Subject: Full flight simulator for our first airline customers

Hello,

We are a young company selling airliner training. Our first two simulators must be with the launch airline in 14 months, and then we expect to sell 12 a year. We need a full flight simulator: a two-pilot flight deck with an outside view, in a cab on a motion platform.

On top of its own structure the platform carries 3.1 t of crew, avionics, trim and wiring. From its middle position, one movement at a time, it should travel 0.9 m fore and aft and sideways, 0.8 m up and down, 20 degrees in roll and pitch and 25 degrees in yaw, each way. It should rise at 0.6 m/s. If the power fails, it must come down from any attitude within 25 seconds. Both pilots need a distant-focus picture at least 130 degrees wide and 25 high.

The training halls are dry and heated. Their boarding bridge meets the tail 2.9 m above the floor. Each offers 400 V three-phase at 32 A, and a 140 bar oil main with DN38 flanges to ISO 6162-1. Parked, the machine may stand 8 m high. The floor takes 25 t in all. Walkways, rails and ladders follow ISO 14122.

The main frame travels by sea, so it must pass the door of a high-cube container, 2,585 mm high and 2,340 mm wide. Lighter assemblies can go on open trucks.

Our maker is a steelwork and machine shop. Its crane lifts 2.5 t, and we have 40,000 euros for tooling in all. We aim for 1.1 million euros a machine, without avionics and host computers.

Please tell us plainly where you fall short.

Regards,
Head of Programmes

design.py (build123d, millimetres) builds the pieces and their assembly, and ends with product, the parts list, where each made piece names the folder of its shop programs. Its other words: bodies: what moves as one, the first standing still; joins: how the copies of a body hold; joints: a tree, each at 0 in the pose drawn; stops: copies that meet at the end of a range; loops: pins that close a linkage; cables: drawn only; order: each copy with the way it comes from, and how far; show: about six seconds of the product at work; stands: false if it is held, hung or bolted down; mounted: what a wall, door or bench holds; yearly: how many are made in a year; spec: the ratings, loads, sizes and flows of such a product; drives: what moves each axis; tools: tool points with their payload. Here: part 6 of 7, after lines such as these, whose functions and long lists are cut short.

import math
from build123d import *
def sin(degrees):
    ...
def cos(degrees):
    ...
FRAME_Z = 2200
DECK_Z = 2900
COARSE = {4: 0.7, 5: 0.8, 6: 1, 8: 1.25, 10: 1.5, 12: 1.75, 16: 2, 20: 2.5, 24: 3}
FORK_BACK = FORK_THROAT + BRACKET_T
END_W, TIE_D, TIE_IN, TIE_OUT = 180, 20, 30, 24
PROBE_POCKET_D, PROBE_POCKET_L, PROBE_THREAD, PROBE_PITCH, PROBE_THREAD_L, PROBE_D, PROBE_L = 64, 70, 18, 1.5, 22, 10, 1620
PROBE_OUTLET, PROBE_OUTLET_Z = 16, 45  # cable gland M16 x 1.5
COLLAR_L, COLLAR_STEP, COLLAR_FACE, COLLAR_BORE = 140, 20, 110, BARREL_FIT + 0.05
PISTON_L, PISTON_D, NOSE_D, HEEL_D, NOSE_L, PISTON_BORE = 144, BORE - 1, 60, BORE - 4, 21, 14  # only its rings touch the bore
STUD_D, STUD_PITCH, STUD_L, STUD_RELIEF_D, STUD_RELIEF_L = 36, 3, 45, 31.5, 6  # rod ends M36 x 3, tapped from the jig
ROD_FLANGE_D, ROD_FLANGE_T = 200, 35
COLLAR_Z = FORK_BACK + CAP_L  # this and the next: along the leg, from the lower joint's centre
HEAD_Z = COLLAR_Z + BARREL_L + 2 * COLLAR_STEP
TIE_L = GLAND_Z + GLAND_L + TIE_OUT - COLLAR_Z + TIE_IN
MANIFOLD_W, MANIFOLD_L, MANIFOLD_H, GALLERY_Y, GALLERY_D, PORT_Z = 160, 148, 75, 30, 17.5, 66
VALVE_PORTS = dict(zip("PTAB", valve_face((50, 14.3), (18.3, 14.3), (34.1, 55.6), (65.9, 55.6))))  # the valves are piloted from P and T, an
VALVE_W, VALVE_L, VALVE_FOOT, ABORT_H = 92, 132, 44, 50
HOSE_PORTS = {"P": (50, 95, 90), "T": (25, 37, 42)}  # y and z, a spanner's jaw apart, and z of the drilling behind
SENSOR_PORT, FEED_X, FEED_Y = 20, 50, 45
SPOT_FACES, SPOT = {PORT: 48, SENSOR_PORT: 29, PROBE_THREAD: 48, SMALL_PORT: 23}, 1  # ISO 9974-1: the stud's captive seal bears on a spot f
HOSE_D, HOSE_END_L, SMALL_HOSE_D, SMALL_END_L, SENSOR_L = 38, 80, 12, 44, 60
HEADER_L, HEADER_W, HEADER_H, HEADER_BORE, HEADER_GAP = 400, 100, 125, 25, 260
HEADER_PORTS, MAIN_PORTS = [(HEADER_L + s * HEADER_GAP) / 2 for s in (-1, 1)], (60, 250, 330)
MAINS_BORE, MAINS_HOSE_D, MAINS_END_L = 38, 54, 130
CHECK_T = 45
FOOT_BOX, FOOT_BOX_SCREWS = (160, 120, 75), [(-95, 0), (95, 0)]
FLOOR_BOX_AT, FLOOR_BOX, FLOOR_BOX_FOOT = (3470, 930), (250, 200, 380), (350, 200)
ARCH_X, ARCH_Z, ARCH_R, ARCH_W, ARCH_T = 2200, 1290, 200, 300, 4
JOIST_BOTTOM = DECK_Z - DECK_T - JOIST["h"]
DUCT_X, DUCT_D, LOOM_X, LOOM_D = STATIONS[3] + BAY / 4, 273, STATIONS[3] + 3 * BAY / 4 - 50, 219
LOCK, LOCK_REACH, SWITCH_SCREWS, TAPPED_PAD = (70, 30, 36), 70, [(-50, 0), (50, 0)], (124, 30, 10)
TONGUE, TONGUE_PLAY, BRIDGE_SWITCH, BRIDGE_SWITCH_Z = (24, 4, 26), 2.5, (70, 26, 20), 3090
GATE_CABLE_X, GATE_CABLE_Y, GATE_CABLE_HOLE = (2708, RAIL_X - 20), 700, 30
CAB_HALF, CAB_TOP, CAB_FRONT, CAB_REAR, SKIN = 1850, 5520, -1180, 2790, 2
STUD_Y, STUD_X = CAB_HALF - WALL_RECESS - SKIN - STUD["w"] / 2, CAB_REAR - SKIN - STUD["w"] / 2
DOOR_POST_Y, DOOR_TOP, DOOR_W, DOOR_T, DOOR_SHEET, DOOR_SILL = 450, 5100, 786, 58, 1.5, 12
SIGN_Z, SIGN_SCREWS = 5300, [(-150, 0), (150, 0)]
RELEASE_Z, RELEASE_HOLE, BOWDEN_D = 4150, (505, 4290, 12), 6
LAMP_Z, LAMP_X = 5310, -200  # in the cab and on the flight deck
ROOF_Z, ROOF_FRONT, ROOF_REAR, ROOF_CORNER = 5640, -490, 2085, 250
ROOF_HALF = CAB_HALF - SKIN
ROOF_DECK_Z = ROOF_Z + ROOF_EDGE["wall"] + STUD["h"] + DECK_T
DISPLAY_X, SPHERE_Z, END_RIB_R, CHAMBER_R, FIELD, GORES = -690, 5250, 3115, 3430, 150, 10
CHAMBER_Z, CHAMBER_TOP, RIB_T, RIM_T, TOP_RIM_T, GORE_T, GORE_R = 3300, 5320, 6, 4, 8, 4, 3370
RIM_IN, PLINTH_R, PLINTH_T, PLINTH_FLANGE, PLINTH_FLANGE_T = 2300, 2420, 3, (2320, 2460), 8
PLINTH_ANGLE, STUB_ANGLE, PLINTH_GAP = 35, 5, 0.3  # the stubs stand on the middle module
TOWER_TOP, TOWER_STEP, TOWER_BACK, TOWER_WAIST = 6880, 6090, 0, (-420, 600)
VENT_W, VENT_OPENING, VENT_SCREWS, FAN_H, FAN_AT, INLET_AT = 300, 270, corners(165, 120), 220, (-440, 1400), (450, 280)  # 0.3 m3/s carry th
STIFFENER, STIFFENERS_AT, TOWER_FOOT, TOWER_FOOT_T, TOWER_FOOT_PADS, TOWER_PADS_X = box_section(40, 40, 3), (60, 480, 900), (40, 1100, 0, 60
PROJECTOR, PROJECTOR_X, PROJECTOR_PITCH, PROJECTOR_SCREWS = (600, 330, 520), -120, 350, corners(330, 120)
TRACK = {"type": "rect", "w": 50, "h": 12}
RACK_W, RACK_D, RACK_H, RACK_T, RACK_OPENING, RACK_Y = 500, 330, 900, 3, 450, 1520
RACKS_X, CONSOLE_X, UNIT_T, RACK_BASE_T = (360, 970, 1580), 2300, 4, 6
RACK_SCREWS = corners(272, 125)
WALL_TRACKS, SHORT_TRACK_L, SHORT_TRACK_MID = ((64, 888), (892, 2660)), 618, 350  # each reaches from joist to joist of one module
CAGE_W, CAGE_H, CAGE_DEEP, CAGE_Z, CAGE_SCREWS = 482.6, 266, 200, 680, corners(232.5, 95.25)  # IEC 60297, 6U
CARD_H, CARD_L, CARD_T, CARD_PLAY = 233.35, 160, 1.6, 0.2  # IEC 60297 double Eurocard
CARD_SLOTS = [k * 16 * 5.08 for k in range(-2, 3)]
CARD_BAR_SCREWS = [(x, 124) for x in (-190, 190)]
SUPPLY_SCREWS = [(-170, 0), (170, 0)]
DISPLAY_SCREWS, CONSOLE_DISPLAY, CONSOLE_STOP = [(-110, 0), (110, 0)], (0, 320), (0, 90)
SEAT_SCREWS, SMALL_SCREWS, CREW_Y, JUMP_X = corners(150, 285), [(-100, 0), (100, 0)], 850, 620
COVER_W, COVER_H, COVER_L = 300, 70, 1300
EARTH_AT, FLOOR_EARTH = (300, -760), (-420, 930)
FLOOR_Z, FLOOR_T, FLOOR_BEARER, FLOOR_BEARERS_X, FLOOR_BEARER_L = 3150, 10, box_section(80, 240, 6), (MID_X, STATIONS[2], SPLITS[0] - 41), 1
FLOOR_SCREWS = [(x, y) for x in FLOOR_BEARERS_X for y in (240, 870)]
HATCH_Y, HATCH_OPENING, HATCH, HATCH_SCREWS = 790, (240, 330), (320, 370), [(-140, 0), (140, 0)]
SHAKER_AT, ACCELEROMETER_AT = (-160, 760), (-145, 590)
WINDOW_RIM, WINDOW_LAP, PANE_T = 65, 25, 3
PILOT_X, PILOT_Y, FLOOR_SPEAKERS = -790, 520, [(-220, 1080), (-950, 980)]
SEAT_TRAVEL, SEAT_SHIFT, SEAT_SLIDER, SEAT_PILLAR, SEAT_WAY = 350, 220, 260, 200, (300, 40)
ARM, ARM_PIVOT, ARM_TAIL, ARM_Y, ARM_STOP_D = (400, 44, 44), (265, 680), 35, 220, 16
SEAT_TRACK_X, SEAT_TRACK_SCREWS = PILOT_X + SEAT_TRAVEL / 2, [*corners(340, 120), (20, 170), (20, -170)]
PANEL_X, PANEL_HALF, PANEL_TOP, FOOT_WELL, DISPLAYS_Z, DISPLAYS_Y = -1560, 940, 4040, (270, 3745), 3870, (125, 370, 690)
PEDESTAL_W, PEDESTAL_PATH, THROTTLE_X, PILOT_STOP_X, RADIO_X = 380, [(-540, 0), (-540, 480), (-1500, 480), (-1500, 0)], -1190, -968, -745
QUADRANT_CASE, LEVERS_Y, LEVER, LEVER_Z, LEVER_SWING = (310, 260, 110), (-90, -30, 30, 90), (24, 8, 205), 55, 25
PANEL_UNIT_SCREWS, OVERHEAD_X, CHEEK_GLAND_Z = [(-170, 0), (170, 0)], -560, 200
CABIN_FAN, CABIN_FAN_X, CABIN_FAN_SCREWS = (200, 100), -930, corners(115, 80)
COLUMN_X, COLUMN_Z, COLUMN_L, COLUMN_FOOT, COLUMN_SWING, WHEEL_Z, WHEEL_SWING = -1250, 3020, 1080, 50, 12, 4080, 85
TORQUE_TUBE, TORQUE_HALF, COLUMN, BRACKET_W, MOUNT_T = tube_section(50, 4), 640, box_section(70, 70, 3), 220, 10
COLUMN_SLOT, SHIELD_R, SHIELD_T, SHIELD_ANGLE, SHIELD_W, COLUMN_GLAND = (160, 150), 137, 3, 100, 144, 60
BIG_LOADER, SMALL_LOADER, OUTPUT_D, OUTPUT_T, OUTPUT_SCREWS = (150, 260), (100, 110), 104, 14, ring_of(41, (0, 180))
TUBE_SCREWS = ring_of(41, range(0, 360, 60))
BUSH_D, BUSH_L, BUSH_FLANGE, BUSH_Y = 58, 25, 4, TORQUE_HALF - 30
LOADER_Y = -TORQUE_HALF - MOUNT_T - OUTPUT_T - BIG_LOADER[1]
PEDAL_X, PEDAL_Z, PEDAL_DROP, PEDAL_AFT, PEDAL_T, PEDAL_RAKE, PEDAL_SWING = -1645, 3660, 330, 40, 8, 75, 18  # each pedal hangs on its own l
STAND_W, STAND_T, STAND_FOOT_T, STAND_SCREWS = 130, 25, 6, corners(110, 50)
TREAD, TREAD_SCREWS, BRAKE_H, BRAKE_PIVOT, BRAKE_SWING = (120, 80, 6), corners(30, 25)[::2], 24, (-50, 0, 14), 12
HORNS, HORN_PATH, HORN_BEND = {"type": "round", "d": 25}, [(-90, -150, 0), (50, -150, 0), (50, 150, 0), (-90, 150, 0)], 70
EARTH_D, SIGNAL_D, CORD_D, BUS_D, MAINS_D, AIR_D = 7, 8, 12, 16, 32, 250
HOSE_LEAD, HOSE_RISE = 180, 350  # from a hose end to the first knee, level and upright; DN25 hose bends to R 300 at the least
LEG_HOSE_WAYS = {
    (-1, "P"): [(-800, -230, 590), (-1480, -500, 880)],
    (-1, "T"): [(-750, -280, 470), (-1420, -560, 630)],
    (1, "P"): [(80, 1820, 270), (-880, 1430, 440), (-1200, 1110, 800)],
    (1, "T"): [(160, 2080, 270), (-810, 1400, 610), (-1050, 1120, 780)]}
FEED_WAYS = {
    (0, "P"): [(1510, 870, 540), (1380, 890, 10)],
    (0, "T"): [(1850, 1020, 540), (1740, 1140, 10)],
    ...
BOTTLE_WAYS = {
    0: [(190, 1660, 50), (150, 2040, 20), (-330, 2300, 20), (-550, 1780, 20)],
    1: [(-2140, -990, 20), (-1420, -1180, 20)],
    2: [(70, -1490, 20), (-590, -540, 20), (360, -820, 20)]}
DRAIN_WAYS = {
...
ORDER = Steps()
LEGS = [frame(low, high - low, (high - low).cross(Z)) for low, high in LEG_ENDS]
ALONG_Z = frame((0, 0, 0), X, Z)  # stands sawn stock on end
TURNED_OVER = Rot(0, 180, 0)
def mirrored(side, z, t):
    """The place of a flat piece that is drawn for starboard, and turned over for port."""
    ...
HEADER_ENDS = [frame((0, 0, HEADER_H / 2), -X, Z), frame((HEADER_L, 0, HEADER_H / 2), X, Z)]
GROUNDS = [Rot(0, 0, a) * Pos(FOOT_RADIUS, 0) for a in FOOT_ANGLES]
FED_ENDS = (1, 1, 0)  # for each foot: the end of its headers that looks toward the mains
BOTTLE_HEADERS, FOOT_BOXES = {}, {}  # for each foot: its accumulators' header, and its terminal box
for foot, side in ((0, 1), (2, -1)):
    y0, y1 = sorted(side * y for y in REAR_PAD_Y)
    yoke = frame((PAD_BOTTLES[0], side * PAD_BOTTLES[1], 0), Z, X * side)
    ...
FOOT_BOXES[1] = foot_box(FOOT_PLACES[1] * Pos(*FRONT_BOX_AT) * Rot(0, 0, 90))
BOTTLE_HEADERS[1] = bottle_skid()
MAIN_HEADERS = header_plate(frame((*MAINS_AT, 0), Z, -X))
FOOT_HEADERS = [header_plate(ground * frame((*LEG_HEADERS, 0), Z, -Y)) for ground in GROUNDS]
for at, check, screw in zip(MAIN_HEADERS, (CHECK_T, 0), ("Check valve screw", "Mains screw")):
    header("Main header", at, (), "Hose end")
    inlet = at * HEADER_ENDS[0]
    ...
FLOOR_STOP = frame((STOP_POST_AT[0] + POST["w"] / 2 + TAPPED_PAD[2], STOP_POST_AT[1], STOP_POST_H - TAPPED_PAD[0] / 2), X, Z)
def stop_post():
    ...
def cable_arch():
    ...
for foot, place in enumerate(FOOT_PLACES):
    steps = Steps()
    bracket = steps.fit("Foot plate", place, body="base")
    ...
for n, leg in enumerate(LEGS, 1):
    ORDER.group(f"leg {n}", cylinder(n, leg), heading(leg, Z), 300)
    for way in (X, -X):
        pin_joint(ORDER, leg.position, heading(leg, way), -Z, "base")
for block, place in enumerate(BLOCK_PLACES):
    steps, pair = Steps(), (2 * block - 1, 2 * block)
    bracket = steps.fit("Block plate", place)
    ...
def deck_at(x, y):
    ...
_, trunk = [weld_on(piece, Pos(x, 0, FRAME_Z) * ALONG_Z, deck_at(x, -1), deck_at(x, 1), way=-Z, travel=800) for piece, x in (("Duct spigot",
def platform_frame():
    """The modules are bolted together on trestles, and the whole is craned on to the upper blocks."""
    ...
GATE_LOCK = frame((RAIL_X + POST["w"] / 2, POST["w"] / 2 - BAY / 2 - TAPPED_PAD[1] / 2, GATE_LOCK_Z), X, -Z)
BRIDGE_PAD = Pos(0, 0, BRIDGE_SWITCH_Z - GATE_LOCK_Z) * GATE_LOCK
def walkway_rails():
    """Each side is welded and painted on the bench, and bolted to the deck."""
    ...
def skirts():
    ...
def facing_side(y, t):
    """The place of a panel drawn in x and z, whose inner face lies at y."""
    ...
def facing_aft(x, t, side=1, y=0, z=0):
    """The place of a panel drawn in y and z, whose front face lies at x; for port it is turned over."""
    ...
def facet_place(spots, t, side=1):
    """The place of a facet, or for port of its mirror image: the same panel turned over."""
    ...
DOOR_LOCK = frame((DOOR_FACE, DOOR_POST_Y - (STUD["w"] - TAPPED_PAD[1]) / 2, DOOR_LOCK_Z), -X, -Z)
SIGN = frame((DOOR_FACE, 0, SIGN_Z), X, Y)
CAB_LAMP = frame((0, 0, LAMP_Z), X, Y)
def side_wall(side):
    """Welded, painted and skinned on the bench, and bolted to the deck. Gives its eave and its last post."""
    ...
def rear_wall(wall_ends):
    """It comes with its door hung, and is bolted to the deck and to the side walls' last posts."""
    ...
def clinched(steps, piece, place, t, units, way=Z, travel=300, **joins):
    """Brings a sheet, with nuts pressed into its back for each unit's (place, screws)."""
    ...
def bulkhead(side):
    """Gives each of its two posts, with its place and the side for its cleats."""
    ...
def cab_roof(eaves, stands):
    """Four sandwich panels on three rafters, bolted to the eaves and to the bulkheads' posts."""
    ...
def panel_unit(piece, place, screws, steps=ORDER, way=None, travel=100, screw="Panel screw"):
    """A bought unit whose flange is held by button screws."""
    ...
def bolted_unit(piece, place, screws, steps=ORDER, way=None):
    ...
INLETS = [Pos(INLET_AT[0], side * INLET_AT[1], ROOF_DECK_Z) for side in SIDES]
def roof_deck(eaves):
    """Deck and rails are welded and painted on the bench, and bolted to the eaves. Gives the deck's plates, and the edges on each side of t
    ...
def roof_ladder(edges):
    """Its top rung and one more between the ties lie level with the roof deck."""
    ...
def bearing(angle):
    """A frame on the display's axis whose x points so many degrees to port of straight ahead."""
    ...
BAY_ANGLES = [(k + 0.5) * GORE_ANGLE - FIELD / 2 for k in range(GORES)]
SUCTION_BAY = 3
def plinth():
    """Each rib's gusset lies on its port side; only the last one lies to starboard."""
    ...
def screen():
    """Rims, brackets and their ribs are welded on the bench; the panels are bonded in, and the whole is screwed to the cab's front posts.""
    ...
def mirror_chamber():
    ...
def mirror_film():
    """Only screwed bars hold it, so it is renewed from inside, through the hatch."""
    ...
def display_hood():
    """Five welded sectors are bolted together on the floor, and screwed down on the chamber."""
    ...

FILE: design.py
def projection_room(eaves, decks):
    for k, hand in enumerate(("Port", "Middle", "Starboard"), -1):
        place = Pos(PROJECTOR_X, k * PROJECTOR_PITCH, ROOF_DECK_Z + TRACK["h"])
        ORDER.fit(hand + " projector", place)
        for x, y in PROJECTOR_SCREWS:  # the outer front screw of a side projector lies under its lenses, and comes from the side
            ORDER.fit("Unit screw", place * Pos(x, y, 4), [Z * 20, Y * (300 * k) if x < 0 < k * y else X * x])
    for at in INLETS:
        panel_unit("Air inlet", at, VENT_SCREWS)
    steps, (waist_x, waist_y), tops, seats = Steps(), TOWER_WAIST, [], []
    fans = [frame((FAN_AT[0], side * FAN_AT[1], TOWER_CEILING), -Z, X) for side in SIDES]
    for side, eave, fan in zip(SIDES, eaves, fans):
        front = steps.fit("Tower front", facing_aft(DISPLAY_X, SKIN, side), -X)
        wall = steps.fit("Tower side", facing_side(side * ROOF_HALF, SKIN), Y * side, weld=[front])
        slant = Vector(TOWER_SLANT.X, side * TOWER_SLANT.Y)
        waist, aft = Vector(waist_x, side * waist_y), slant.cross(Z) * side
        back = steps.fit("Tower back", frame(waist - aft * (SKIN * (side > 0)), aft * side, slant), X, weld=[wall])
        ribs = [steps.fit("Tower stiffener", frame(waist + slant * s - aft * (SKIN + STIFFENER["h"] / 2) + Z * ROOF_DECK_Z, aft, Z), weld=[back]) for s in STIFFENERS_AT]
        sole = waist + Z * (ROOF_DECK_Z + TAPPED_PAD[2] + TOWER_FOOT_T * (side > 0))
        steps.fit("Tower foot", frame(sole, Z * -side, slant), aft, weld=[back])
        tops.append(clinched(steps, "Tower top", mirrored(side, TOWER_CEILING, SKIN), SKIN, [(fan, VENT_SCREWS)], weld=[front, wall, back, *ribs, *tops]))
        pads = [*[(frame(waist + slant * s + aft * (TOWER_FOOT[3] / 2) + Z * ROOF_DECK_Z, Z, slant), decks[side], TOWER_FOOT_T) for s in TOWER_FOOT_PADS],
                *[(frame((x, side * (ROOF_HALF - TAPPED_PAD[2]), CAB_TOP + TAPPED_PAD[1] / 2), Y * side, X), eave, SKIN) for x in TOWER_PADS_X]]
        for place, base, t in pads:
            weld_on("Tapped pad", place, base, travel=50)
            seats.append(place * Pos(0, 0, TAPPED_PAD[2] + t))
    steps.fit("Tower lintel", facing_aft(waist_x - SKIN, SKIN), -Z, weld=tops)
    for fan in fans:
        panel_unit("Extract fan", fan, VENT_SCREWS, steps)
    ORDER.group("projection room", steps, Z, 1400)
    for seat in seats:
        ORDER.screw("Panel screw", seat, SWITCH_SCREWS, travel=20)

    steps = Steps()  # the hood comes off with four screws, and lays the projectors bare
    cheeks = [steps.fit("Projector hood cheek", Pos(waist_x, 0, ROOF_DECK_Z) * facing_side(side * (waist_y - SKIN), SKIN)) for side in SIDES]
    steps.fit("Projector hood back", frame((waist_x, waist_y - SKIN, ROOF_DECK_Z), -Y, X), X, weld=cheeks)
    ORDER.group("projector hood", steps, Z, 1300)
    for side in SIDES:
        ORDER.screw("Unit screw", frame((waist_x, side * waist_y, ROOF_DECK_Z), Y * side, X), [(x, -side * z) for x, z in HOOD_SCREWS], travel=20)


TRACK_Z = DECK_Z + TRACK["h"]
RACK_PLACES = {side: [Pos(x, side * RACK_Y, TRACK_Z) * Rot(0, 0, 90 - 90 * side) for x in (*RACKS_X, CONSOLE_X)] for side in SIDES}
POWER_AT, CREW_AT = (JUMP_X, -CREW_Y), [(JUMP_X, CREW_Y), (CONSOLE_X, -CREW_Y), (CONSOLE_X, CREW_Y)]
PUMP_AT = plan(bearing(BAY_ANGLES[SUCTION_BAY]), [(VACUUM_PORT[0] + 200, 0)])[0]
TORQUE_AXIS = frame((COLUMN_X, LOADER_Y, COLUMN_Z), Y, -X)  # from the loader's flange to starboard
WHEEL_HEADS = {side: frame((COLUMN_X + COLUMN["w"] / 2, side * PILOT_Y, WHEEL_Z), X, Y) for side in SIDES}
EARTH_LUGS = [Pos(EARTH_AT[0] + x, EARTH_AT[1], DECK_Z + TAPPED_PAD[2]) * Rot(0, 0, 180 * (x < 0)) for x, _ in SWITCH_SCREWS]
EARTH_LUGS.append(Pos(FLOOR_EARTH[0], -FLOOR_EARTH[1], FLOOR_Z) * Rot(0, 0, 180))
FROM_AFT, THROUGH_FOOT_WELL = [[Z * lift, X * 2200] for lift in (20, 10)]  # into the flight deck, on the bench


def deck_fittings():
    """What is welded to the deck before it is painted. Gives the floor bearers and the bush's bracket."""
    z = DECK_Z + TRACK["h"] / 2
    for piece, (x, end) in zip(("Wall track", "Rear wall track"), WALL_TRACKS):
        for y in (side * RACK_Y + s * RACK_SCREWS[0][1] for side in SIDES for s in SIDES):
            weld_on(piece, Pos(x, y, z), *dict.fromkeys((deck_at(x, y), deck_at(end, y))))
    for x, y in [*[(x, y + s * SEAT_SCREWS[0][1]) for x, y in (POWER_AT, *CREW_AT) for s in SIDES], PUMP_AT]:
        weld_on("Short track", Pos(x, y, z) * Rot(0, 0, 180 * (x == CONSOLE_X)) * Pos(-SHORT_TRACK_MID, 0), deck_at(x, y), travel=100)
    weld_on("Tapped pad", Pos(*EARTH_AT, DECK_Z), deck_at(*EARTH_AT))
    weld_on("Air grille", Pos(DUCT_X, 0, DECK_Z), *[deck_at(DUCT_X, side) for side in SIDES])
    weld_on("Cable cover", frame((LOOM_X, COVER_L / 2, DECK_Z), -Y, X), *[deck_at(LOOM_X, side) for side in SIDES])
    weld_on("Loader bracket", TORQUE_AXIS * Pos(0, 0, -MOUNT_T), deck_at(COLUMN_X, -1))
    bracket = weld_on("Bush bracket", frame((COLUMN_X, BUSH_Y, COLUMN_Z), -Y, X), deck_at(COLUMN_X, 1))
    return [weld_on("Floor bearer", frame((x, -FLOOR_BEARER_L / 2, DECK_Z + FLOOR_BEARER["h"] / 2), Z, Y), *[deck_at(x, side) for side in SIDES]) for x in FLOOR_BEARERS_X], bracket


def loader(steps, piece, size, place, way, carrier, name, swing, torque):
    """Brings a loader and lists its axis. Gives the face of its output flange."""
    nose = place * Pos(0, 0, size[1])
    pair = steps.bring([put(piece, place, carrier), put(piece + " output", nose, name)], way)
    JOINTS.append({"name": name, "type": "hinge", "on": carrier, "moves": name, "at": nose.position, "axis": heading(place, Z), "range": [-swing, swing]})
    DRIVES.append({"joint": name, "by": pair, "rated": torque, "peak": 2 * torque, "speed": 180})
    return nose * Pos(0, 0, OUTPUT_T)


def small_loader(steps, place, way, carrier, name, swing):
    face = loader(steps, "Small loader", SMALL_LOADER, place, way, carrier, name, swing, 100)
    steps.screw("Unit screw", place * Pos(0, 0, UNIT_T), loader_screws(SMALL_LOADER), carrier, way=way)
    return face


def control_columns(bracket):
    ORDER.fit("Column bush", frame((COLUMN_X, BUSH_Y + BUSH_FLANGE, COLUMN_Z), -Y, X), Y, 100, press=[bracket])
    steps, face = Steps(), TORQUE_AXIS * Pos(0, 0, BIG_LOADER[1] + OUTPUT_T)
    end = steps.fit("Tube flange", face, body="columns")
    tube, columns = steps.fit("Torque tube", face * Pos(0, 0, MOUNT_T) * ALONG_Z, Y, body="columns", weld=[end]), {}
    for side in SIDES:
        column = columns[side] = steps.fit("Control column", frame((COLUMN_X, side * PILOT_Y, COLUMN_Z - COLUMN_FOOT), -X, Z), Y, 2 * TORQUE_HALF, "columns", weld=[tube])
        drum = frame((COLUMN_X, side * PILOT_Y + SHIELD_W / 2, COLUMN_Z), -Y, Z) * Rot(0, 0, -SHIELD_ANGLE / 2)
        steps.fit("Column shield", drum, Z, COLUMN_L, "columns", weld=[column])
        steps.fit("Column head", WHEEL_HEADS[side], X, body="columns", weld=[column])
    ORDER.group("columns", steps, [Y * -60, Z * 400])
    for side, column in columns.items():
        ORDER.fit("Deck grommet", frame((COLUMN_X + COLUMN["h"] / 2, side * PILOT_Y, COLUMN_Z + COLUMN_GLAND), X), X, 20, "columns", snap=[column])
    loader(ORDER, "Column loader", BIG_LOADER, TORQUE_AXIS, Z, "platform", "columns", COLUMN_SWING, 400)
    for x, y in loader_screws(BIG_LOADER):
        ORDER.fit("Unit screw", TORQUE_AXIS * Pos(x, y, UNIT_T), [Y * 30, X * -x, Z * 400])
    for x, y in TUBE_SCREWS:
        ORDER.fit("Output screw", face * Pos(x, y, MOUNT_T), [Y * 30, X * (-3 * x), Z * 400], body="columns")


def pedals(y, hand):
    """A pilot's two pedals on their stand. The controller moves one forward as the other comes aft."""
    steps, axis = Steps(), Pos(PEDAL_X, y, PEDAL_Z)
    foot = steps.fit("Pedal foot", Pos(PEDAL_X, y, FLOOR_Z))
    steps.fit("Pedal stand", axis * frame((0, STAND_T / 2, 0), -Y, X), weld=[foot])
    for side, which in zip(SIDES, ("left", "right")):
        name, brake, out, aside = f"{hand} {which} pedal", f"{hand} {which} brake", Y * side, Steps()
        face = small_loader(steps, axis * frame(out * (STAND_T / 2), out, X), out, "platform", name, PEDAL_SWING)
        tread = frame(point(face, 0, 0, PEDAL_T / 2) + Vector(PEDAL_AFT, 0, -PEDAL_DROP), (sin(PEDAL_RAKE), 0, cos(PEDAL_RAKE)), (-cos(PEDAL_RAKE), 0, sin(PEDAL_RAKE)))
        arm = aside.fit("Pedal arm", axis * facing_side(face.position.Y - y, PEDAL_T), body=name)
        aside.fit("Pedal tread", tread, X, body=name, weld=[arm])
        seat = tread * Pos(0, 0, TREAD[2])
        pair = aside.bring([put("Toe brake", seat, name), put("Brake treadle", seat, brake)], X)
        aside.screw("Panel screw", tread * TURNED_OVER, [(-a, b) for a, b in TREAD_SCREWS], name, 20)
        steps.group(name, aside, out)
        steps.screw("Output screw", face * Pos(0, 0, PEDAL_T), OUTPUT_SCREWS, name, 30)
        JOINTS.append({"name": brake, "type": "hinge", "on": name, "moves": brake, "at": point(seat, *BRAKE_PIVOT), "axis": heading(seat, Y), "range": [0, BRAKE_SWING], "holds_by": pair})
        lead = [(TREAD[0] / 2 + x, side * 25, z) for x, z in ((0, 10), (50, 10), (90, -25))]
        route(SIGNAL_D, *along(name, seat, *lead), *along("platform", axis, *[(0, side * 100, -z) for z in (130, SMALL_LOADER[0] / 2)]), radius=40, finish="grey plastic")
    return steps

def pilot_seat(steps, side, name):
    """Run aft and outboard with its arms up, it leaves a way of 330 beside the pedestal."""
    track, place, slide = Pos(SEAT_TRACK_X, side * PILOT_Y, FLOOR_Z), Pos(PILOT_X, side * PILOT_Y, FLOOR_Z), name + " carriage"
    pivots = {f"{name} {which} arm": place * Pos(ARM_PIVOT[0], s * (ARM_Y + ARM[1] / 2 + 0.1), ARM_PIVOT[1]) for s, which in zip(SIDES, ("left", "right"))}
    parts = [put("Seat track", track), put("Seat carriage", place * Rot(0, 0, 90 - 90 * side), slide), put("Pilot seat", place, name)]
    arms = [put("Seat arm", at, arm) for arm, at in pivots.items()]
    steps.bring(parts + arms, FROM_AFT)
    steps.screw("Short unit screw", track * Pos(0, 0, UNIT_T), SEAT_TRACK_SCREWS, travel=100)
    for joint, kind, carrier, at, axis, reach, pair in (
            (slide, "slide", "platform", track.position + Z * 20, X, SEAT_TRAVEL, parts[:2]), (name, "slide", slide, place.position + Z * (SEAT_WAY[1] + 20), Y * side, SEAT_SHIFT, parts[1:]),
            *[(arm, "hinge", name, at.position, Y, 90, [parts[2], copy]) for (arm, at), copy in zip(pivots.items(), arms)]):
        JOINTS.append({"name": joint, "type": kind, "on": carrier, "moves": joint, "at": at, "axis": axis, "range": [0, reach], "holds_by": pair})
        STOPS.extend({"joint": joint, "at": end, "between": pair} for end in (0, reach))


def quadrant(steps, piece, place, screws):
    pivots = {name: place * Pos(0, y, LEVER_Z) for name, y in zip(("speed brake", "port thrust", "starboard thrust", "flaps"), LEVERS_Y)}
    case, *levers = steps.bring([put(piece, place), *[put("Quadrant lever", at, name) for name, at in pivots.items()]], FROM_AFT)
    steps.screw("Panel screw", place * Pos(0, 0, UNIT_T), screws, travel=300)
    for (name, at), lever in zip(pivots.items(), levers):
        JOINTS.append({"name": name, "type": "hinge", "on": "platform", "moves": name, "at": at.position, "axis": -Y, "range": [-LEVER_SWING, LEVER_SWING]})
        if "thrust" in name:
            DRIVES.append({"joint": name, "by": [case, lever], "rated": 4, "peak": 8, "speed": 30})
        else:
            JOINTS[-1]["holds_by"] = [case, lever]


def flight_deck():
    """Floor, panel, pedestal and shell are welded and painted on the bench, then glazed and fitted out, and lowered over the columns."""
    steps, floors, panes = Steps(), {}, []
    displays = [("Display unit", frame((PANEL_X, s * y, DISPLAYS_Z), X, Y), DISPLAY_SCREWS) for y in DISPLAYS_Y for s in SIDES]
    for side in SIDES:
        floors[side] = steps.fit("Flight deck floor", mirrored(side, FLOOR_Z - FLOOR_T, FLOOR_T), weld=list(floors.values()))
    clinched(steps, "Instrument panel", facing_aft(PANEL_X - UNIT_T, UNIT_T), UNIT_T, [at[1:] for at in displays], weld=floors.values())
    stand = clinched(steps, "Pedestal", frame((0, PEDESTAL_W / 2, FLOOR_Z), -Y, X), RACK_T, [at[1:] for at in PEDESTAL_UNITS], weld=floors.values())
    cheeks = {side: steps.fit("Pedestal cheek", Pos(0, 0, FLOOR_Z) * facing_side(side * PEDESTAL_W / 2, RACK_T), Y * side, weld=[stand]) for side in SIDES}
    shell = Steps()
    roof = clinched(shell, "Flight deck roof", Pos(0, 0, FLIGHT_ROOF_Z), RACK_T, [at[1:] for at in FLIGHT_ROOF_UNITS])
    for side in SIDES:
        for facets, pieces, glass in ((NOSE_FACETS, ("Nose wall", "Windscreen frame", "Nose brow"), "Windscreen"), (SIDE_FACETS, ("Side wall", "Side window frame", "Side brow"), "Side window")):
            above = roof
            for spots, piece in zip(facets[::-1], pieces[::-1]):
                normal = facet_plane(spots).z_dir
                out = Vector(normal.X, side * normal.Y, normal.Z)
                above = shell.fit(piece, facet_place(spots, RACK_T, side), out, 100, weld=[above])
                if "frame" in piece:
                    panes.append((glass, Pos(out * RACK_T) * facet_place(spots, PANE_T, side), out, above))
            join("weld", above, floors[side])
    steps.group("flight deck shell", shell, Z, 1400)
    for glass, place, out, surround in panes:
        steps.fit(glass, place, out, 100, glue=[surround])

    for piece, place, screws in displays:
        panel_unit(piece, place, screws, steps, travel=2200)
    quadrant(steps, *PEDESTAL_UNITS[0])
    for piece, place, screws in PEDESTAL_UNITS[1:]:
        panel_unit(piece, place, screws, steps, FROM_AFT)
    for piece, place, screws in FLIGHT_ROOF_UNITS:
        panel_unit(piece, place, screws, steps, [heading(place, Z) * 20, X * 1000])
    for side, hand in zip(SIDES, ("port", "starboard")):
        for x, y, _ in (FLOOR_GLAND, SPEAKER_GLAND):
            steps.fit("Floor grommet", Pos(x, side * y, FLOOR_Z), -Z, 30, snap=[floors[side]])
        steps.fit("Sheet grommet", frame((FLOOR_GLAND[0], side * (PEDESTAL_W / 2 + RACK_T), FLOOR_Z + CHEEK_GLAND_Z), Y * side), [Y * side * 30, X * 2200], snap=[cheeks[side]])
        steps.group(hand + " pedals", pedals(side * PILOT_Y, hand), THROUGH_FOOT_WELL)
        steps.screw("Unit screw", Pos(PEDAL_X, side * PILOT_Y, FLOOR_Z + STAND_FOOT_T), STAND_SCREWS, way=[Z * 30, X * 2200])
        panel_unit("Floor hatch", Pos(COLUMN_X, side * HATCH_Y, FLOOR_Z), HATCH_SCREWS, steps, FROM_AFT)
        for x, y in FLOOR_SPEAKERS[::-1]:
            panel_unit("Speaker", Pos(x, side * y, FLOOR_Z), SPEAKER_SCREWS, steps, FROM_AFT)
        pilot_seat(steps, side, hand + " seat")
        bolted_unit("Shaker", Pos(SHAKER_AT[0], side * SHAKER_AT[1], FLOOR_Z), SMALL_SCREWS, steps, FROM_AFT)
    bolted_unit("Accelerometer", Pos(*ACCELEROMETER_AT, FLOOR_Z), SMALL_SCREWS, steps, FROM_AFT)
    earth_lug(steps, EARTH_LUGS[2])
    ORDER.group("flight deck", steps, Z, 2800)
    ORDER.screw("Floor screw", Pos(0, 0, FLOOR_Z), [(x, side * y) for x, y in FLOOR_SCREWS for side in SIDES], way=[Z * 30, X * 1800])
    for side, hand in zip(SIDES, ("port", "starboard")):
        way = [X * 160, Z * 200, Y * (-side * PILOT_Y), X * 1400]
        face = small_loader(ORDER, WHEEL_HEADS[side] * Pos(0, 0, MOUNT_T), way, "columns", hand + " wheel", WHEEL_SWING)
        steps = Steps()
        hub = steps.fit("Wheel plate", face, body=hand + " wheel")
        steps.fit("Control wheel", face * Pos(0, 0, MOUNT_T + HORNS["d"] / 2) * Rot(0, 0, -90), X, body=hand + " wheel", weld=[hub])
        ORDER.group(hand + " wheel", steps, way)
        ORDER.screw("Output screw", face * Pos(0, 0, MOUNT_T), OUTPUT_SCREWS, hand + " wheel", way=way)


def earth_lug(steps, place):
    """It lies on a spot that is kept bare of paint."""
    steps.fit("Earth lug", place, Z, 20)
    steps.screw("Button screw", place * Pos(0, 0, 2), [(0, 0)], travel=20)


def rack(place):
    steps, floor = Steps(), place * Pos(0, 0, RACK_BASE_T)
    cage = floor * frame((0, -RACK_D / 2, CAGE_Z), -Y, X)
    base = steps.fit("Rack base", place)
    housing = clinched(steps, "Rack housing", floor, RACK_T, [(cage, CAGE_SCREWS)], weld=[base])
    steps.fit("Rack top", floor * Pos(0, 0, RACK_H), weld=[housing])
    panel_unit("Rack supply", floor, SUPPLY_SCREWS, steps, screw="Button screw")
    panel_unit("Card cage", cage, CAGE_SCREWS, steps, travel=250)
    steps.bring([put("Interface card", cage * frame((x + CARD_T / 2, 0, CARD_BACK + CARD_PLAY), -X, Z)) for x in CARD_SLOTS], heading(cage, Z), 200)
    panel_unit("Card bar", cage * Pos(0, 0, UNIT_T), CARD_BAR_SCREWS, steps, screw="Button screw")
    return steps


CONSOLE_HOOD = frame((-RACK_W / 2, 0, RACK_BASE_T), X, Y)


def console(place):
    steps, hood_place = Steps(), place * CONSOLE_HOOD
    units = [(piece, hood_place * DESK * Pos(*at), screws) for piece, at, screws in (("Display unit", CONSOLE_DISPLAY, DISPLAY_SCREWS), ("Stop station", CONSOLE_STOP, SWITCH_SCREWS))]
    base = steps.fit("Rack base", place)
    hood = clinched(steps, "Console hood", hood_place, RACK_T, [at[1:] for at in units], weld=[base])
    for z, way in ((-RACK_T, -1), (RACK_W, 1)):
        steps.fit("Console cheek", hood_place * Pos(0, 0, z), heading(place, X) * way, weld=[hood, base])
    for at in units:
        panel_unit(*at, steps)
    return steps


def cab_equipment():
    ORDER.fit("Cable transit", Pos(LOOM_X, 0, FRAME_Z), -Z, 100, press=[trunk])
    for x in GATE_CABLE_X:
        ORDER.fit("Deck grommet", Pos(x, -GATE_CABLE_Y, DECK_Z), Z, 20, snap=[deck_at(x, -1)])
    for place in EARTH_LUGS[:2]:
        earth_lug(ORDER, place)
    for side in SIDES:
        for k, place in enumerate(RACK_PLACES[side]):
            way = [Z * 100, Y * (-600 * side), X * (JUMP_X - place.position.X)]
            ORDER.group(f"rack {side} {k}", rack(place) if k < len(RACKS_X) else console(place), way)
            ORDER.screw("Unit screw", place * Pos(0, 0, RACK_BASE_T), RACK_SCREWS, way=way)
    bolted_unit("Vacuum pump", Pos(*PUMP_AT, TRACK_Z), SMALL_SCREWS)
    bolted_unit("Power unit", Pos(*POWER_AT, TRACK_Z), SEAT_SCREWS)
    for at in CREW_AT:
        bolted_unit("Crew seat", Pos(*at, TRACK_Z), SEAT_SCREWS, way=[Z * 100, X * -700] if at[0] > JUMP_X else Z)


plinth()
bearers, bush_bracket = deck_fittings()
platform_frame()
cable_arch()
stop_post()
walkway_rails()
eave_beams, last_posts = zip(*[side_wall(side) for side in SIDES])
rear_wall(last_posts)
control_columns(bush_bracket)
flight_deck()
bulkhead_posts = [stand for side in SIDES for stand in bulkhead(side)]
cab_equipment()
cab_roof(eave_beams, bulkhead_posts)
screen()
roof_plates, ladder_edges = roof_deck(eave_beams)
roof_ladder(ladder_edges)
mirror_chamber()
mirror_film()
display_hood()
projection_room(eave_beams, roof_plates)
skirts()


def header_mouth(header, x):
    return along("base", header, *[(x, 0, HEADER_H + HOSE_END_L + z) for z in (0, HOSE_RISE)])


def header_end(header, end, reach=HOSE_LEAD, fitting_l=HOSE_END_L):
    return along("base", header * HEADER_ENDS[end], *[(0, 0, fitting_l + z) for z in (0, reach)])


def tee_branch(foot, way):
    """The end of a DN6 hose at the fitting in a foot's return header."""
    return along("base", FOOT_HEADERS[foot][1] * HEADER_ENDS[1 - FED_ENDS[foot]], *[Z * DRAIN_TEE + way * reach for reach in (150, SMALL_END_L)])


def leg_lines(n, leg, foot, side):
    """Each hose and cable hangs free from the leg, in a loop that is long enough for the leg's whole swing."""
    barrel, ground, y = f"barrel {n}", GROUNDS[foot], COLLAR_FACE + FEED_Y
    for (name, (port_y, z, _)), header in zip(HOSE_PORTS.items(), FOOT_HEADERS[foot]):
        port = along(barrel, leg, *[(MANIFOLD_W / 2 + HOSE_END_L - SPOT + x, COLLAR_FACE + port_y, COLLAR_Z + z) for x in (0, HOSE_LEAD)])
        route(HOSE_D, *port, *along("base", ground, *LEG_HOSE_WAYS[side, name]), *header_mouth(header, HEADER_PORTS[side < 0])[::-1])
    feed, drain = [HEAD_Z + z for z, _ in HEAD_PORTS.values()]
    mouth, lift, top = HEAD_FLAT + SMALL_END_L - SPOT, COLLAR_FACE + MANIFOLD_H + 30, HEAD_Z - COLLAR_L
    route(SMALL_HOSE_D, *along(barrel, leg, (FEED_X, y, COLLAR_Z + MANIFOLD_L + SMALL_END_L - SPOT), (FEED_X, y, top - 300), (0, lift, top - 60), (0, lift, feed), (0, mouth, feed)), radius=80)
    route(SMALL_HOSE_D, *along(barrel, leg, (0, mouth, drain), (0, lift + 20, drain), (-FEED_X, lift + 20, top - 60), (-FEED_X, y, top - 300), (-FEED_X, y, COLLAR_Z + 450)),
          *along("base", ground, *DRAIN_WAYS[foot, side]), *tee_branch(foot, Y * side), radius=(*[90] * 4, 250))
    valves, sensor = Vector(0, COLLAR_FACE + MANIFOLD_H, COLLAR_Z), MANIFOLD_W / 2 + SENSOR_L - SPOT
    plug, coil = valves + Y * ABORT_H + Vector(VALVE_PLUG), valves + Vector(ABORT_PLUG)
    starts = [[(-x, 0, FORK_BACK + PROBE_OUTLET_Z) for x in (18, 240)], *[[(-x, COLLAR_FACE + GALLERY_Y, COLLAR_Z + VALVE_PORTS[port][1]) for x in (sensor, sensor + 90)] for port in "AB"],
              [plug, plug + Z * 70, plug + Vector(-230, -110, 70)], [coil, coil - X * 200]]
    for k, start in enumerate(starts):
        socket = along("base", FOOT_BOXES[foot], *[(side * (20 + 12 * k), 0, FOOT_BOX[2] + z) for z in (90 + 10 * k, 0)])
        route(SIGNAL_D, *along(barrel, leg, *start), *along("base", ground * Pos(0, 0, 10 * k), *SIGNAL_WAYS[foot, side]), *socket, radius=(70, 200))


def bottle_lines(foot):
    """The accumulators' hose to the pressure header, the dump valve's hose to the return header, and its coil's cable."""
    block, end = BOTTLE_HEADERS[foot], foot == 1
    route(HOSE_D, *header_end(block, end), *along("base", WORLD, *BOTTLE_WAYS[foot]), *header_end(FOOT_HEADERS[foot][0], 1 - FED_ENDS[foot])[::-1])
    valve = block * HEADER_ENDS[not end]
    route(SMALL_HOSE_D, *along("base", valve, *[(SMALL_END_L + x, 0, DRAIN_TEE) for x in (0, 100)]), *along("base", WORLD, *DUMP_WAYS[foot]), *tee_branch(foot, X), radius=150)
    socket = along("base", FOOT_BOXES[foot], *[(0, 30, FOOT_BOX[2] + z) for z in (60, 0)])
    route(SIGNAL_D, *along("base", valve, (0, 0, DUMP_L), (0, 0, DUMP_L + 60)), *along("base", WORLD, *COIL_WAYS[foot]), *socket, radius=100)


def floor_lines():
    for k, (name, main) in enumerate(zip(HOSE_PORTS, MAIN_HEADERS)):
        away = along("base", Pos(70 * k, -70 * k), *[(x, y, MAINS_HOSE_D / 2 + 1) for x, y in ((3150, 1450), (WALL_X, 1700))])
        route(MAINS_HOSE_D, *header_end(main, 0, 400, MAINS_END_L + CHECK_T * (name == "P")), *away)
        for foot, x in zip((0, 2, 1), MAIN_PORTS):
            route(HOSE_D, *header_mouth(main, x), *along("base", WORLD, *FEED_WAYS[foot, name]), *header_end(FOOT_HEADERS[foot][k], FED_ENDS[foot])[::-1])
    box = Pos(*FLOOR_BOX_AT)
    for foot, way in BUS_WAYS.items():
        start = along("base", FOOT_BOXES[foot], *[(0, (FOOT_BOX[1] / 2 + reach) * (1 if foot else -1), 50) for reach in (0, 150)])
        route(BUS_D, *start, *along("base", WORLD, *way), *along("base", box, *[(-FLOOR_BOX[0] / 2 - x, 50 - 50 * foot, 80) for x in (200, 0)]))
    route(MAINS_D, *along("base", box, (FLOOR_BOX[0] / 2, 0, 80), (420, 0, 80), (800, 100, MAINS_D / 2), (WALL_X - FLOOR_BOX_AT[0], 200, MAINS_D / 2)))
    lead = [point(FLOOR_STOP, 0, y, 25) for y in (35, 80)]
    route(SIGNAL_D, *along("base", WORLD, *lead, (lead[1].X, lead[1].Y, SIGNAL_D / 2)), *along("base", box, (1500, 330, SIGNAL_D / 2), (800, 180, SIGNAL_D / 2), (400, 60, 80), (FLOOR_BOX[0] / 2, 60, 80)), radius=(40, 200))
    z = AIR_D / 2 + 1
    route(AIR_D, *along("platform", WORLD, (DUCT_X, 0, FRAME_Z + 100), (DUCT_X, 0, FRAME_Z - 200)), *along("base", WORLD, (DUCT_X, 0, z), *[(x, y, z) for x, y in DUCT_WAY]), radius=800)


def wire(d, *spots):
    route(d, *[("platform", spot) for spot in spots], radius=4 * d, finish="grey plastic")


def loom(k, *inside):
    """One strand from the wall, over the arch, down in a loop and up the trunk."""
    d, dx, dy = LOOM_STRANDS[k]
    y, r, x = 45 * (k - 2), ARCH_R + d / 2 + 1, LOOM_X + dx
    over = [(ARCH_X + r, y, ARCH_Z - 250), (ARCH_X + r, y, ARCH_Z + r), (ARCH_X - r, y, ARCH_Z + r), (ARCH_X - r, y, 120)]
    route(d, *along("base", WORLD, (WALL_X, 2 * y, d / 2), (2950, y, d / 2), *over), *along("platform", WORLD, (x, dy, 120), (x, dy, COVER_Z), *inside), radius=(1000, 500, r, r, 400, 400, 3.2 * d))


def in_rack(side, x, end_z, turn_z, out=60):
    """A cable's way from the aisle into a rack, and up to its cage or down to its supply."""
    return [(x, side * (RACK_Y - RACK_D / 2 - out), TRACK_Z + turn_z), (x, side * (RACK_Y - 40), TRACK_Z + turn_z), (x, side * (RACK_Y - 40), TRACK_Z + end_z)]


def cab_wiring():
    cage, supply, (px, py), top = CAGE_FOOT, SUPPLY_TOP, POWER_AT, TRACK_Z + 620
    aft, middle, last = px + 130, *RACKS_X[1:]
    for k in (0, 1):
        x, y = LOOM_X + LOOM_STRANDS[k][1], py - 80 * k
        loom(k, (x, y, COVER_Z), (aft, y, COVER_Z))
    loom(2, (LOOM_X, 1100, COVER_Z), (LOOM_X - 175, 1200, TRACK_Z + 420), *in_rack(1, middle, cage, 420)[1:])
    loom(3, (LOOM_X - 40, 760, COVER_Z), (900, 1230, COVER_Z), (90, 1230, COVER_Z), (90, 700, 4100), (90, 700, 5060), (120, FEED_THROUGH[0] + 12, 5060), (120, FEED_THROUGH[0] + 12, FEED_THROUGH[1]), *to_projectors(12))
    loom(4, (LOOM_X, py - 160, COVER_Z), (aft, py - 160, COVER_Z))
    wire(BUS_D, (px, py + 100, top), (px, py + 100, top + 200), (90, -700, top + 200), (90, -700, 5060), (120, FEED_THROUGH[0] - 12, 5060), (120, FEED_THROUGH[0] - 12, FEED_THROUGH[1]), *to_projectors(-12))
    front, low = PROJECTOR_X - PROJECTOR[0] / 2, ROOF_DECK_Z + 50
    for k in (-1, 0):
        for d, z in ((BUS_D, low), (BUS_D, low + 30)):
            wire(d, *[(front - x, k * PROJECTOR_PITCH + y, z + 60) for x, y in ((0, 90), (80, 90), (80, 260), (0, 260))])
    wire(BUS_D, *in_rack(1, middle + 60, cage, 380)[:0:-1], (middle + 60, 1000, TRACK_Z + 380), (LOOM_X - 110, 900, COVER_Z), (LOOM_X - 110, -750, COVER_Z), (middle + 60, -850, TRACK_Z + 380), *in_rack(-1, middle + 60, cage, 380)[1:])
    wire(CORD_D, (px, py - 250, TRACK_Z + 260), (px, py - 370, TRACK_Z + 260), *in_rack(-1, middle, supply, 260, 135))
    wire(CORD_D, (aft, py + 60, TRACK_Z + 100), (LOOM_X + 110, py + 60, TRACK_Z + 100), (LOOM_X + 110, -700, COVER_Z), (LOOM_X + 110, 900, COVER_Z), (LOOM_X + 110, 1150, TRACK_Z + 260), *in_rack(1, middle, supply, 260, 135))
    stops = []
    for side in SIDES:
        for a, b in zip(RACKS_X, RACKS_X[1:]):
            wire(BUS_D, *in_rack(side, a + 130, cage, 460)[::-1], *in_rack(side, b - 130, cage, 460))
            wire(CORD_D, *in_rack(side, a + 100, supply, 220)[::-1], *in_rack(side, b - 100, supply, 220))
        for x in RACKS_X:
            wire(CORD_D, *[(x, side * (RACK_Y + 10), TRACK_Z + z) for z in (supply, cage)])
        desk = RACK_PLACES[side][-1] * CONSOLE_HOOD * DESK
        screen, stop = [Pos(*at) for at in (CONSOLE_DISPLAY, CONSOLE_STOP)]
        wire(CORD_D, *in_rack(side, last + 130, cage, 460)[::-1], (CONSOLE_X - 150, side * (RACK_Y - RACK_D / 2 - 60), TRACK_Z + 700), *[point(desk * screen, -side * 70, -y, 25) for y in (330, 95)])
        stops.append([point(desk * stop, 0, -y, 30) for y in (35, 150)])
        flight_deck_wiring(side)
    stop_loop(stops)
    for side in SIDES:
        x, z = PROJECTOR_X - PROJECTOR[0] / 2 + 60, TOWER_CEILING - FAN_H + 40
        wire(SIGNAL_D, (x, side * PROJECTOR_PITCH, ROOF_DECK_Z + TRACK["h"] + PROJECTOR[2]), (x, side * PROJECTOR_PITCH, z), (FAN_AT[0] - 80, side * TOWER_WAIST[1], z), (FAN_AT[0] - 80, side * (FAN_AT[1] - VENT_W / 2), z))
    wire(SIGNAL_D, (20, DETECTOR_AT[0], DETECTOR_AT[1] + 38), *[point(CAB_LAMP, x, 0, 20) for x in (DETECTOR_AT[0], 85)])
    (y, z, _), bolt = RELEASE_HOLE, point(DOOR_LOCK, LOCK[0] / 2, 0, TAPPED_PAD[2] + LOCK[2] - 10)
    route(BOWDEN_D, *along("platform", WORLD, (STUD_X + 8, y, RELEASE_Z + 35), (STUD_X + 8, y, z), (bolt.X, y, z), bolt - Z * 30, bolt), radius=30)
    wire(SIGNAL_D, (px, py + 180, top), (px, py + 180, top + 240), (70, -600, top + 240), (70, -600, DETECTOR_AT[1] - 170), (70, DETECTOR_AT[0], DETECTOR_AT[1] - 170),
         *[(25, DETECTOR_AT[0], DETECTOR_AT[1] - z) for z in (110, 38)])
    far, near, floor = [[point(lug, x, 0, 4) for x in (28, 70)] for lug in EARTH_LUGS]
    low, (sx, sy, _) = BULKHEAD_GLAND[1] - 25, SPEAKER_GLAND
    wire(EARTH_D, *near, (px - 185, EARTH_AT[1], TRACK_Z + 60), (px - 130, EARTH_AT[1], TRACK_Z + 60))
    wire(EARTH_D, *far, (far[1].X - 40, -BULKHEAD_GLAND[0], low), (sx + 10, -BULKHEAD_GLAND[0], low), (sx + 10, 18 - sy, low), (sx + 10, 18 - sy, FLOOR_Z + 40), *floor[::-1])

def stop_loop(buttons):
    """From the power unit to the port button, out to the gate and back, over the door to its lock, and on to the starboard button."""
    def button(k, dx):
        y = SIDES[k] * (RACK_Y - RACK_D / 2 - 70)
        return [p + X * dx for p in (*buttons[k], Vector(CONSOLE_X, y, TRACK_Z + 600))]

    (px, py), (wall, rail), y, over, under = POWER_AT, GATE_CABLE_X, GATE_CABLE_Y, DOOR_TOP + 35, JOIST_BOTTOM - 25
    gate_plug, door_plug = [[point(lock, 0, -LOCK[1] / 2 - reach, TAPPED_PAD[2] + LOCK[2] / 2) for reach in (0, 60)] for lock in (GATE_LOCK, DOOR_LOCK)]
    wire(SIGNAL_D, (px + 130, py - 200, COVER_Z), (1500, py - 200, COVER_Z), (1900, -1260, COVER_Z), (CONSOLE_X - 15, -1260, COVER_Z), *button(0, -15)[::-1])
    wire(SIGNAL_D, *button(0, 0), (CONSOLE_X, -1260, COVER_Z + 60), (wall, -1260, COVER_Z + 60), (wall, -y, COVER_Z + 60), (wall, -y, under), (rail, -y, under), (rail, -y, DECK_Z + 250),
         (gate_plug[1].X, gate_plug[1].Y, DECK_Z + 450), *gate_plug[::-1])
    wire(SIGNAL_D, *[point(place, x, -size[1] / 2 - reach, TAPPED_PAD[2] + 10) for place, x, size, reaches in ((BRIDGE_PAD, 0, BRIDGE_SWITCH, (0, 35)), (GATE_LOCK, 20, LOCK, (33, 0))) for reach in reaches])
    x, y, z = door_plug[1]
    wire(SIGNAL_D, *button(0, 15), (wall, -1260, TRACK_Z + 600), (wall, -y, TRACK_Z + 600), (wall, -y, over), (wall, y, over), *[p + Z * 20 for p in door_plug[::-1]])
    wire(SIGNAL_D, *button(1, 0), (wall, 1260, TRACK_Z + 600), (wall, y, TRACK_Z + 600), *[p - Z * 20 for p in door_plug[::-1]])
    wire(SIGNAL_D, door_plug[0], (x, y + 20, z), (x, y + 20, SIGN_Z), (x - 50, 0, SIGN_Z), SIGN.position)


def to_projectors(dy):
    y, z = FEED_THROUGH[0] + dy, ROOF_DECK_Z + 60
    return [(ROOF_FRONT - 50, y, FEED_THROUGH[1]), (ROOF_FRONT - 50, y, z), (PROJECTOR_X - PROJECTOR[0] / 2, y, z)]


def switched(k, d, side, *spots):
    """A lead from the power unit's contactor or stop relay, through the port bulkhead and under the raised floor."""
    y = 35 - BULKHEAD_GLAND[0] - 13 * k
    start = [(POWER_AT[0] - x, y + dy, SWITCHED_Z) for x, dy in ((130, 70), (250, 70), (450, 0))]
    wire(d, *start, (spots[0][0], y, SWITCHED_Z), *[(a, side * b, c) for a, b, c in spots])


def flight_deck_wiring(side):
    """From the first rack, or for the loaders from the power unit, through the bulkhead, under the raised floor, and up through its grommets."""
    def lead(k, d, source, *spots):
        x, y, z = RACKS_X[0] - 140 + 20 * k, BULKHEAD_GLAND[0] - 45 + 15 * k, BULKHEAD_GLAND[1]
        wire(d, *in_rack(side, x, source, 340)[:0:-1], (x, side * y, TRACK_Z + 340), (x, side * y, z), (spots[0][0], side * y, z), *[(a, side * b, c) for a, b, c in spots])

    (gx, gy, _), (sx, sy, _), low, cheek = FLOOR_GLAND, SPEAKER_GLAND, BULKHEAD_GLAND[1], FLOOR_Z + CHEEK_GLAND_Z
    cage, supply, under, over = CAGE_FOOT, SUPPLY_TOP, DISPLAYS_Z - 95, FLOOR_Z + 60
    lead(0, SIGNAL_D, supply, (sx + 12, sy + 5, low), (sx + 12, sy + 5, over + 20), (SHAKER_AT[0], 920, over + 20), (SHAKER_AT[0], SHAKER_AT[1] + 80, over + 20))
    lead(1, SIGNAL_D, cage, (sx, sy + 16, low), (sx, sy + 16, over), *[(FLOOR_SPEAKERS[0][0] - x, FLOOR_SPEAKERS[0][1], over) for x in (220, 100)])
    wire(SIGNAL_D, *[(x + way * reach, side * (y + 40), FLOOR_Z + 90) for (x, y), way, reaches in zip(FLOOR_SPEAKERS, (-1, 1), ((100, 200), (200, 100))) for reach in reaches])
    dip, crest, nose = DECK_Z + 25, WHEEL_Z + 95, COLUMN_X + 100  # the wheel loader's lead rises inside the column
    switched(1 + (side > 0), SIGNAL_D, side, (COLUMN_X + 230 + 6 * side, PILOT_Y, SWITCHED_Z), (COLUMN_X + 170, PILOT_Y, dip), (COLUMN_X + 120, PILOT_Y, dip))
    column = [(x, side * PILOT_Y, z) for x, z in ((COLUMN_X + 160, COLUMN_Z + COLUMN_GLAND), (COLUMN_X, COLUMN_Z + COLUMN_GLAND), (COLUMN_X, crest), (nose, crest), (nose, WHEEL_Z + SMALL_LOADER[0] / 2))]
    route(SIGNAL_D, *[("platform", (COLUMN_X + x, side * PILOT_Y, dip)) for x in (120, 30)], *along("columns", WORLD, *column), radius=30, finish="grey plastic")
    lead(3, CORD_D, cage, (gx + 12, gy, low), (gx + 12, gy, cheek), (gx + 12, 260, cheek), (gx, 260, under - 110), (PANEL_X + 25, DISPLAYS_Y[0], under - 110), (PANEL_X + 25, DISPLAYS_Y[0], under))
    socket = (PEDAL_X, PILOT_Y - 60, PEDAL_Z - SMALL_LOADER[0] / 2)
    switched(3 + (side > 0), SIGNAL_D, side, (gx - 12, gy, SWITCHED_Z), (gx - 12, gy, cheek), (gx - 12, 250, cheek), (gx - 12, 280, FLOOR_Z + 25), (PEDAL_X, PILOT_Y - 60, FLOOR_Z + 25), socket)
    wire(SIGNAL_D, *[(PEDAL_X - x, side * PILOT_Y + y, PEDAL_Z) for x, y in ((SMALL_LOADER[0] / 2, -60), (110, -60), (110, 60), (SMALL_LOADER[0] / 2, 60))])
    for a, b in zip(DISPLAYS_Y, DISPLAYS_Y[1:]):
        wire(SIGNAL_D, *[(PANEL_X + 25, side * y, under - z) for y, z in ((a + 50, 0), (a + 50, 60), (b, 60), (b, 0))])
    wire(SIGNAL_D, *in_rack(side, RACKS_X[0] + 30, cage, 400)[::-1], (RACKS_X[0] + 30, side * 1290, 4100), *[(50, side * WALL_SPEAKERS[0][0], WALL_SPEAKERS[0][1] - z) for z in (300, 80)])
    wire(SIGNAL_D, *[(50, side * y, z + way * 80) for (y, z), way in zip(WALL_SPEAKERS, (1, -1))])
    if side < 0:
        switched(0, CORD_D, side, (COLUMN_X + 280, 800, SWITCHED_Z), (COLUMN_X + 180, 800, COLUMN_Z), (COLUMN_X + BIG_LOADER[0] / 2, 800, COLUMN_Z))
        top = FLOOR_Z + PEDESTAL_H + 30
        wire(SIGNAL_D, (PANEL_X + 25, 60 - DISPLAYS_Y[0], under), (PANEL_X + 25, 60 - DISPLAYS_Y[0], top), (THROTTLE_X - 155, 60 - DISPLAYS_Y[0], top))
        wire(SIGNAL_D, (THROTTLE_X + 155, 100, top), (RADIO_X - 155, 100, top))
        switched(5, SIGNAL_D, side, (gx, gy - 14, SWITCHED_Z), (gx, gy - 14, cheek + 14), (gx, 235, cheek + 14), (PILOT_STOP_X, 235, top - 80), (PILOT_STOP_X, 235, top), (PILOT_STOP_X, 35, top))
        z = FLIGHT_ROOF_Z - 25
        wire(SIGNAL_D, (OVERHEAD_X + 155, 25, z), (LAMP_X - 85, 25, z))
        wire(SIGNAL_D, (OVERHEAD_X - 155, 30, z - 15), (CABIN_FAN_X + 60, 30, z - 15), (CABIN_FAN_X + 60, 30, FLIGHT_ROOF_Z + RACK_T))
        wire(SIGNAL_D, *in_rack(side, RACKS_X[0] + 60, cage, 400)[::-1], (110, -1240, 3900), (110, -590, 3900), (110, -590, z - 70), (110, -100, z - 70), (-200, -100, z - 70), (-300, -100, z), (OVERHEAD_X + 155, -100, z))
    else:
        (x, y), z = ACCELEROMETER_AT, FLOOR_Z + 40
        lead(6, SIGNAL_D, cage, (sx - 12, sy, low), (sx - 12, sy, z), (x - 200, 900, z), (x + 115, 900, z), (x + 115, y, z), (x + 60, y, z))
        seam, pump = bearing(-PLINTH_ANGLE), Pos(*PUMP_AT, low)
        lead(5, SIGNAL_D, supply, *[(p.X, p.Y, low) for p in (Vector(-1900, BULKHEAD_GLAND[0] - 100), point(seam, PLINTH_R - 200, 0), point(seam, PLINTH_R + 350, 0), point(pump, 0, 250), point(pump, 0, 110))])
        port = point(bearing(BAY_ANGLES[SUCTION_BAY]), VACUUM_PORT[0], 0, CHAMBER_Z + RIM_T)
        route(VACUUM_PORT[2] - 1, *along("platform", WORLD, (*PUMP_AT, TRACK_Z + 190), (*PUMP_AT, TRACK_Z + 285), port - Z * 100, port), radius=60)


COVER_Z, CAGE_FOOT, SUPPLY_TOP = DECK_Z + COVER_H / 2, RACK_BASE_T + CAGE_Z - CAGE_H / 2, RACK_BASE_T + 130
SWITCHED_Z = BULKHEAD_GLAND[1] + 25
for n, leg in enumerate(LEGS):
    leg_lines(n + 1, leg, n // 2, SIDES[n % 2])
for foot in BOTTLE_HEADERS:
    bottle_lines(foot)
floor_lines()
cab_wiring()


# ---- Parts list ----

S235, S355, C45, ALLOY = "mild steel S235", "structural steel S355", "steel C45", "alloy steel 42CrMo4"
SHEET_STEEL, ALUMINIUM = "steel DC01", "aluminium 5052-H32"
CREAM, WHITE, SKIRT, TAN = "#efdfba paint", "#f8f1e2 paint", "#e2d0b8 paint", "#cdb298 paint"
BLACK, DARK, GREY = "#17151a paint", "#35303c paint", "#9c8c82 paint"


def made(material, finish, **more):
    return {"material": material, "finish": finish, **more}


def bought(name, material, finish, grams, **more):
    return {"bought": name, "material": material, "finish": finish, "grams": grams, **more}


def thread(male, d, pitch, start, end):
    return {"male": male, "d": d, "pitch": pitch, "from": start, "to": end}


def stud(d, pitch, length):
    return [thread(True, d, pitch, (0, 0, 0), (0, 0, -length))]


def nut_thread(male, adapter):
    size, pitch, height, engaged = adapter
    return [thread(male, size, pitch, (0, 0, height - engaged), (0, 0, height))]


def threads_of(holes):
    return [thread(False, h["tap"], h["pitch"], h["at"], Vector(h["at"]) + Vector(h["along"]) * h["tap_depth"]) for h in holes if "tap" in h]


GUARD_LOCK = "guard lock with tongue, latches by spring and unlocks by solenoid, holds 2500 N without current, with escape knob and lock contacts, 24 V 0.4 A"
SPRING_HINGE = "self-closing weld-on spring hinge, 30 x 150, pin 16, 100 kg and 16 N m a pair"
PILOT_SEAT = "pilot's seat with harness and folding arms on friction pivots, on locking tracks that run aft and outboard"
TOE_BRAKE = "toe brake pedal with return spring and position sensor, 24 V 1 W"
QUADRANT = "throttle quadrant with two thrust levers, each on a geared servo motor of 4 N m, and detented speed brake and flap levers, 28 V 60 W"

PIECES = {
    "Lug": made(S355, BLACK),
    "Lug gusset": made(S355, BLACK),
    "Fork cheek": made(S355, GREY),
    "Fork bridge": made(S355, GREY),
    "Cross block": made(ALLOY, "blackened steel"),
    "Joint pin": made(ALLOY, "blackened steel"),
    "Pin shim": made("steel DC01", "ground steel"),
    "Bearing cup": bought("taper roller bearing 30212, 60 x 110 x 23.75", "bearing steel 100Cr6", "ground steel", 290),
    "Bearing cone": bought("taper roller bearing 30212, 60 x 110 x 23.75", "bearing steel 100Cr6", "ground steel", 590),
    "Joint seal": bought("rotary shaft seal 90 x 110 x 12, type A, nbr", "rubber NBR", "black rubber", 85),
    "Grease nipple": bought("conical-head lubricator M10x1", "zinc steel", "zinc steel", 6, threads=stud(10, 1, 5.5)),
    "Cap end": made(C45, GREY, threads=threads_of(CAP_HOLES)),
    "Port collar": made(C45, GREY),
    "Barrel": made(S355, GREY),
    "Piston rod": made("hardened shaft steel", "chrome", threads=threads_of(ROD_HOLES)),
    "Piston": made(C45, "steel", threads=[thread(True, STUD_D, STUD_PITCH, (0, 0, PISTON_L + STUD_RELIEF_L), (0, 0, PISTON_L + STUD_L))]),
    "Piston seal ring": bought("split piston ring 115 x 108 x 3, cast iron", "cast iron", "dark grey steel", 26, flexible=True),  # it springs open over the piston
    "Probe magnet": bought("ring magnet for a position probe, in its non-magnetic cup 35 x 13.5 x 13", "ferrite", "black plastic", 22),
    "Magnet clip": bought("bore circlip DIN 472 35 x 1.5, groove 37 x 1.6", "spring steel", "blackened steel", 3.3, flexible=True),
    "Sleeve clip": bought("bore snap ring SB 98 x 2, groove 100.8 x 2.2", "spring steel", "blackened steel", 15, flexible=True),
    "Probe gland": {"bought": "GLAND M16"},
    "Position probe": bought("magnetostrictive position sensor, 1550 mm, M18x1.5, flat flange with face seal, 24 V", "stainless steel 304", "stainless steel", 1500, threads=stud(PROBE_THREAD, PROBE_PITCH, PROBE_THREAD_L)),
    "Rod flange": made(ALLOY, "blackened steel", threads=[thread(True, STUD_D, STUD_PITCH, (0, 0, ROD_FLANGE_T + STUD_RELIEF_L), (0, 0, ROD_FLANGE_T + STUD_L))]),
    "Bearing head": made(C45, GREY),
    "Inner sleeve": made("phosphor bronze", "bronze"),
    "Outer sleeve": made("phosphor bronze", "bronze"),
    "Gland plate": made(C45, GREY),
    "Rod seal": bought("hydraulic rod seal 90 x 105 x 10, polyurethane u-cup, 400 bar", "polyurethane 93 shore a", "blue", 22),
    "Rod wiper": bought("rod wiper 90 x 100 x 7, nbr", "rubber NBR", "black rubber", 25),
    "Tie rod": made(ALLOY, GREY, threads=[thread(True, TIE_D, COARSE[TIE_D], (0, 0, a), (0, 0, b)) for a, b in ((0, TIE_IN), (TIE_L - 2 * TIE_OUT, TIE_L))]),
    "Manifold": made(C45, "blackened steel"),
    "Port block": made(C45, GREY),
    "Transfer pipe": made(S355, GREY),
    "Abort valve": bought("sandwich shut-off and retract valve ISO 4401-07, 210 bar, spring to P-B and A-T, with flow control 53 L/min, suction checks, port reliefs 175 bar and face seals, 24 V 1 A", "steel", "blackened steel", 4800),
    "Servo valve": bought("servo valve ISO 4401-07, 400 L/min, 210 bar, with its face seals and electronics, fail-safe A to T, 24 V 1 A", "steel", "#6f9fbf paint", 8500),
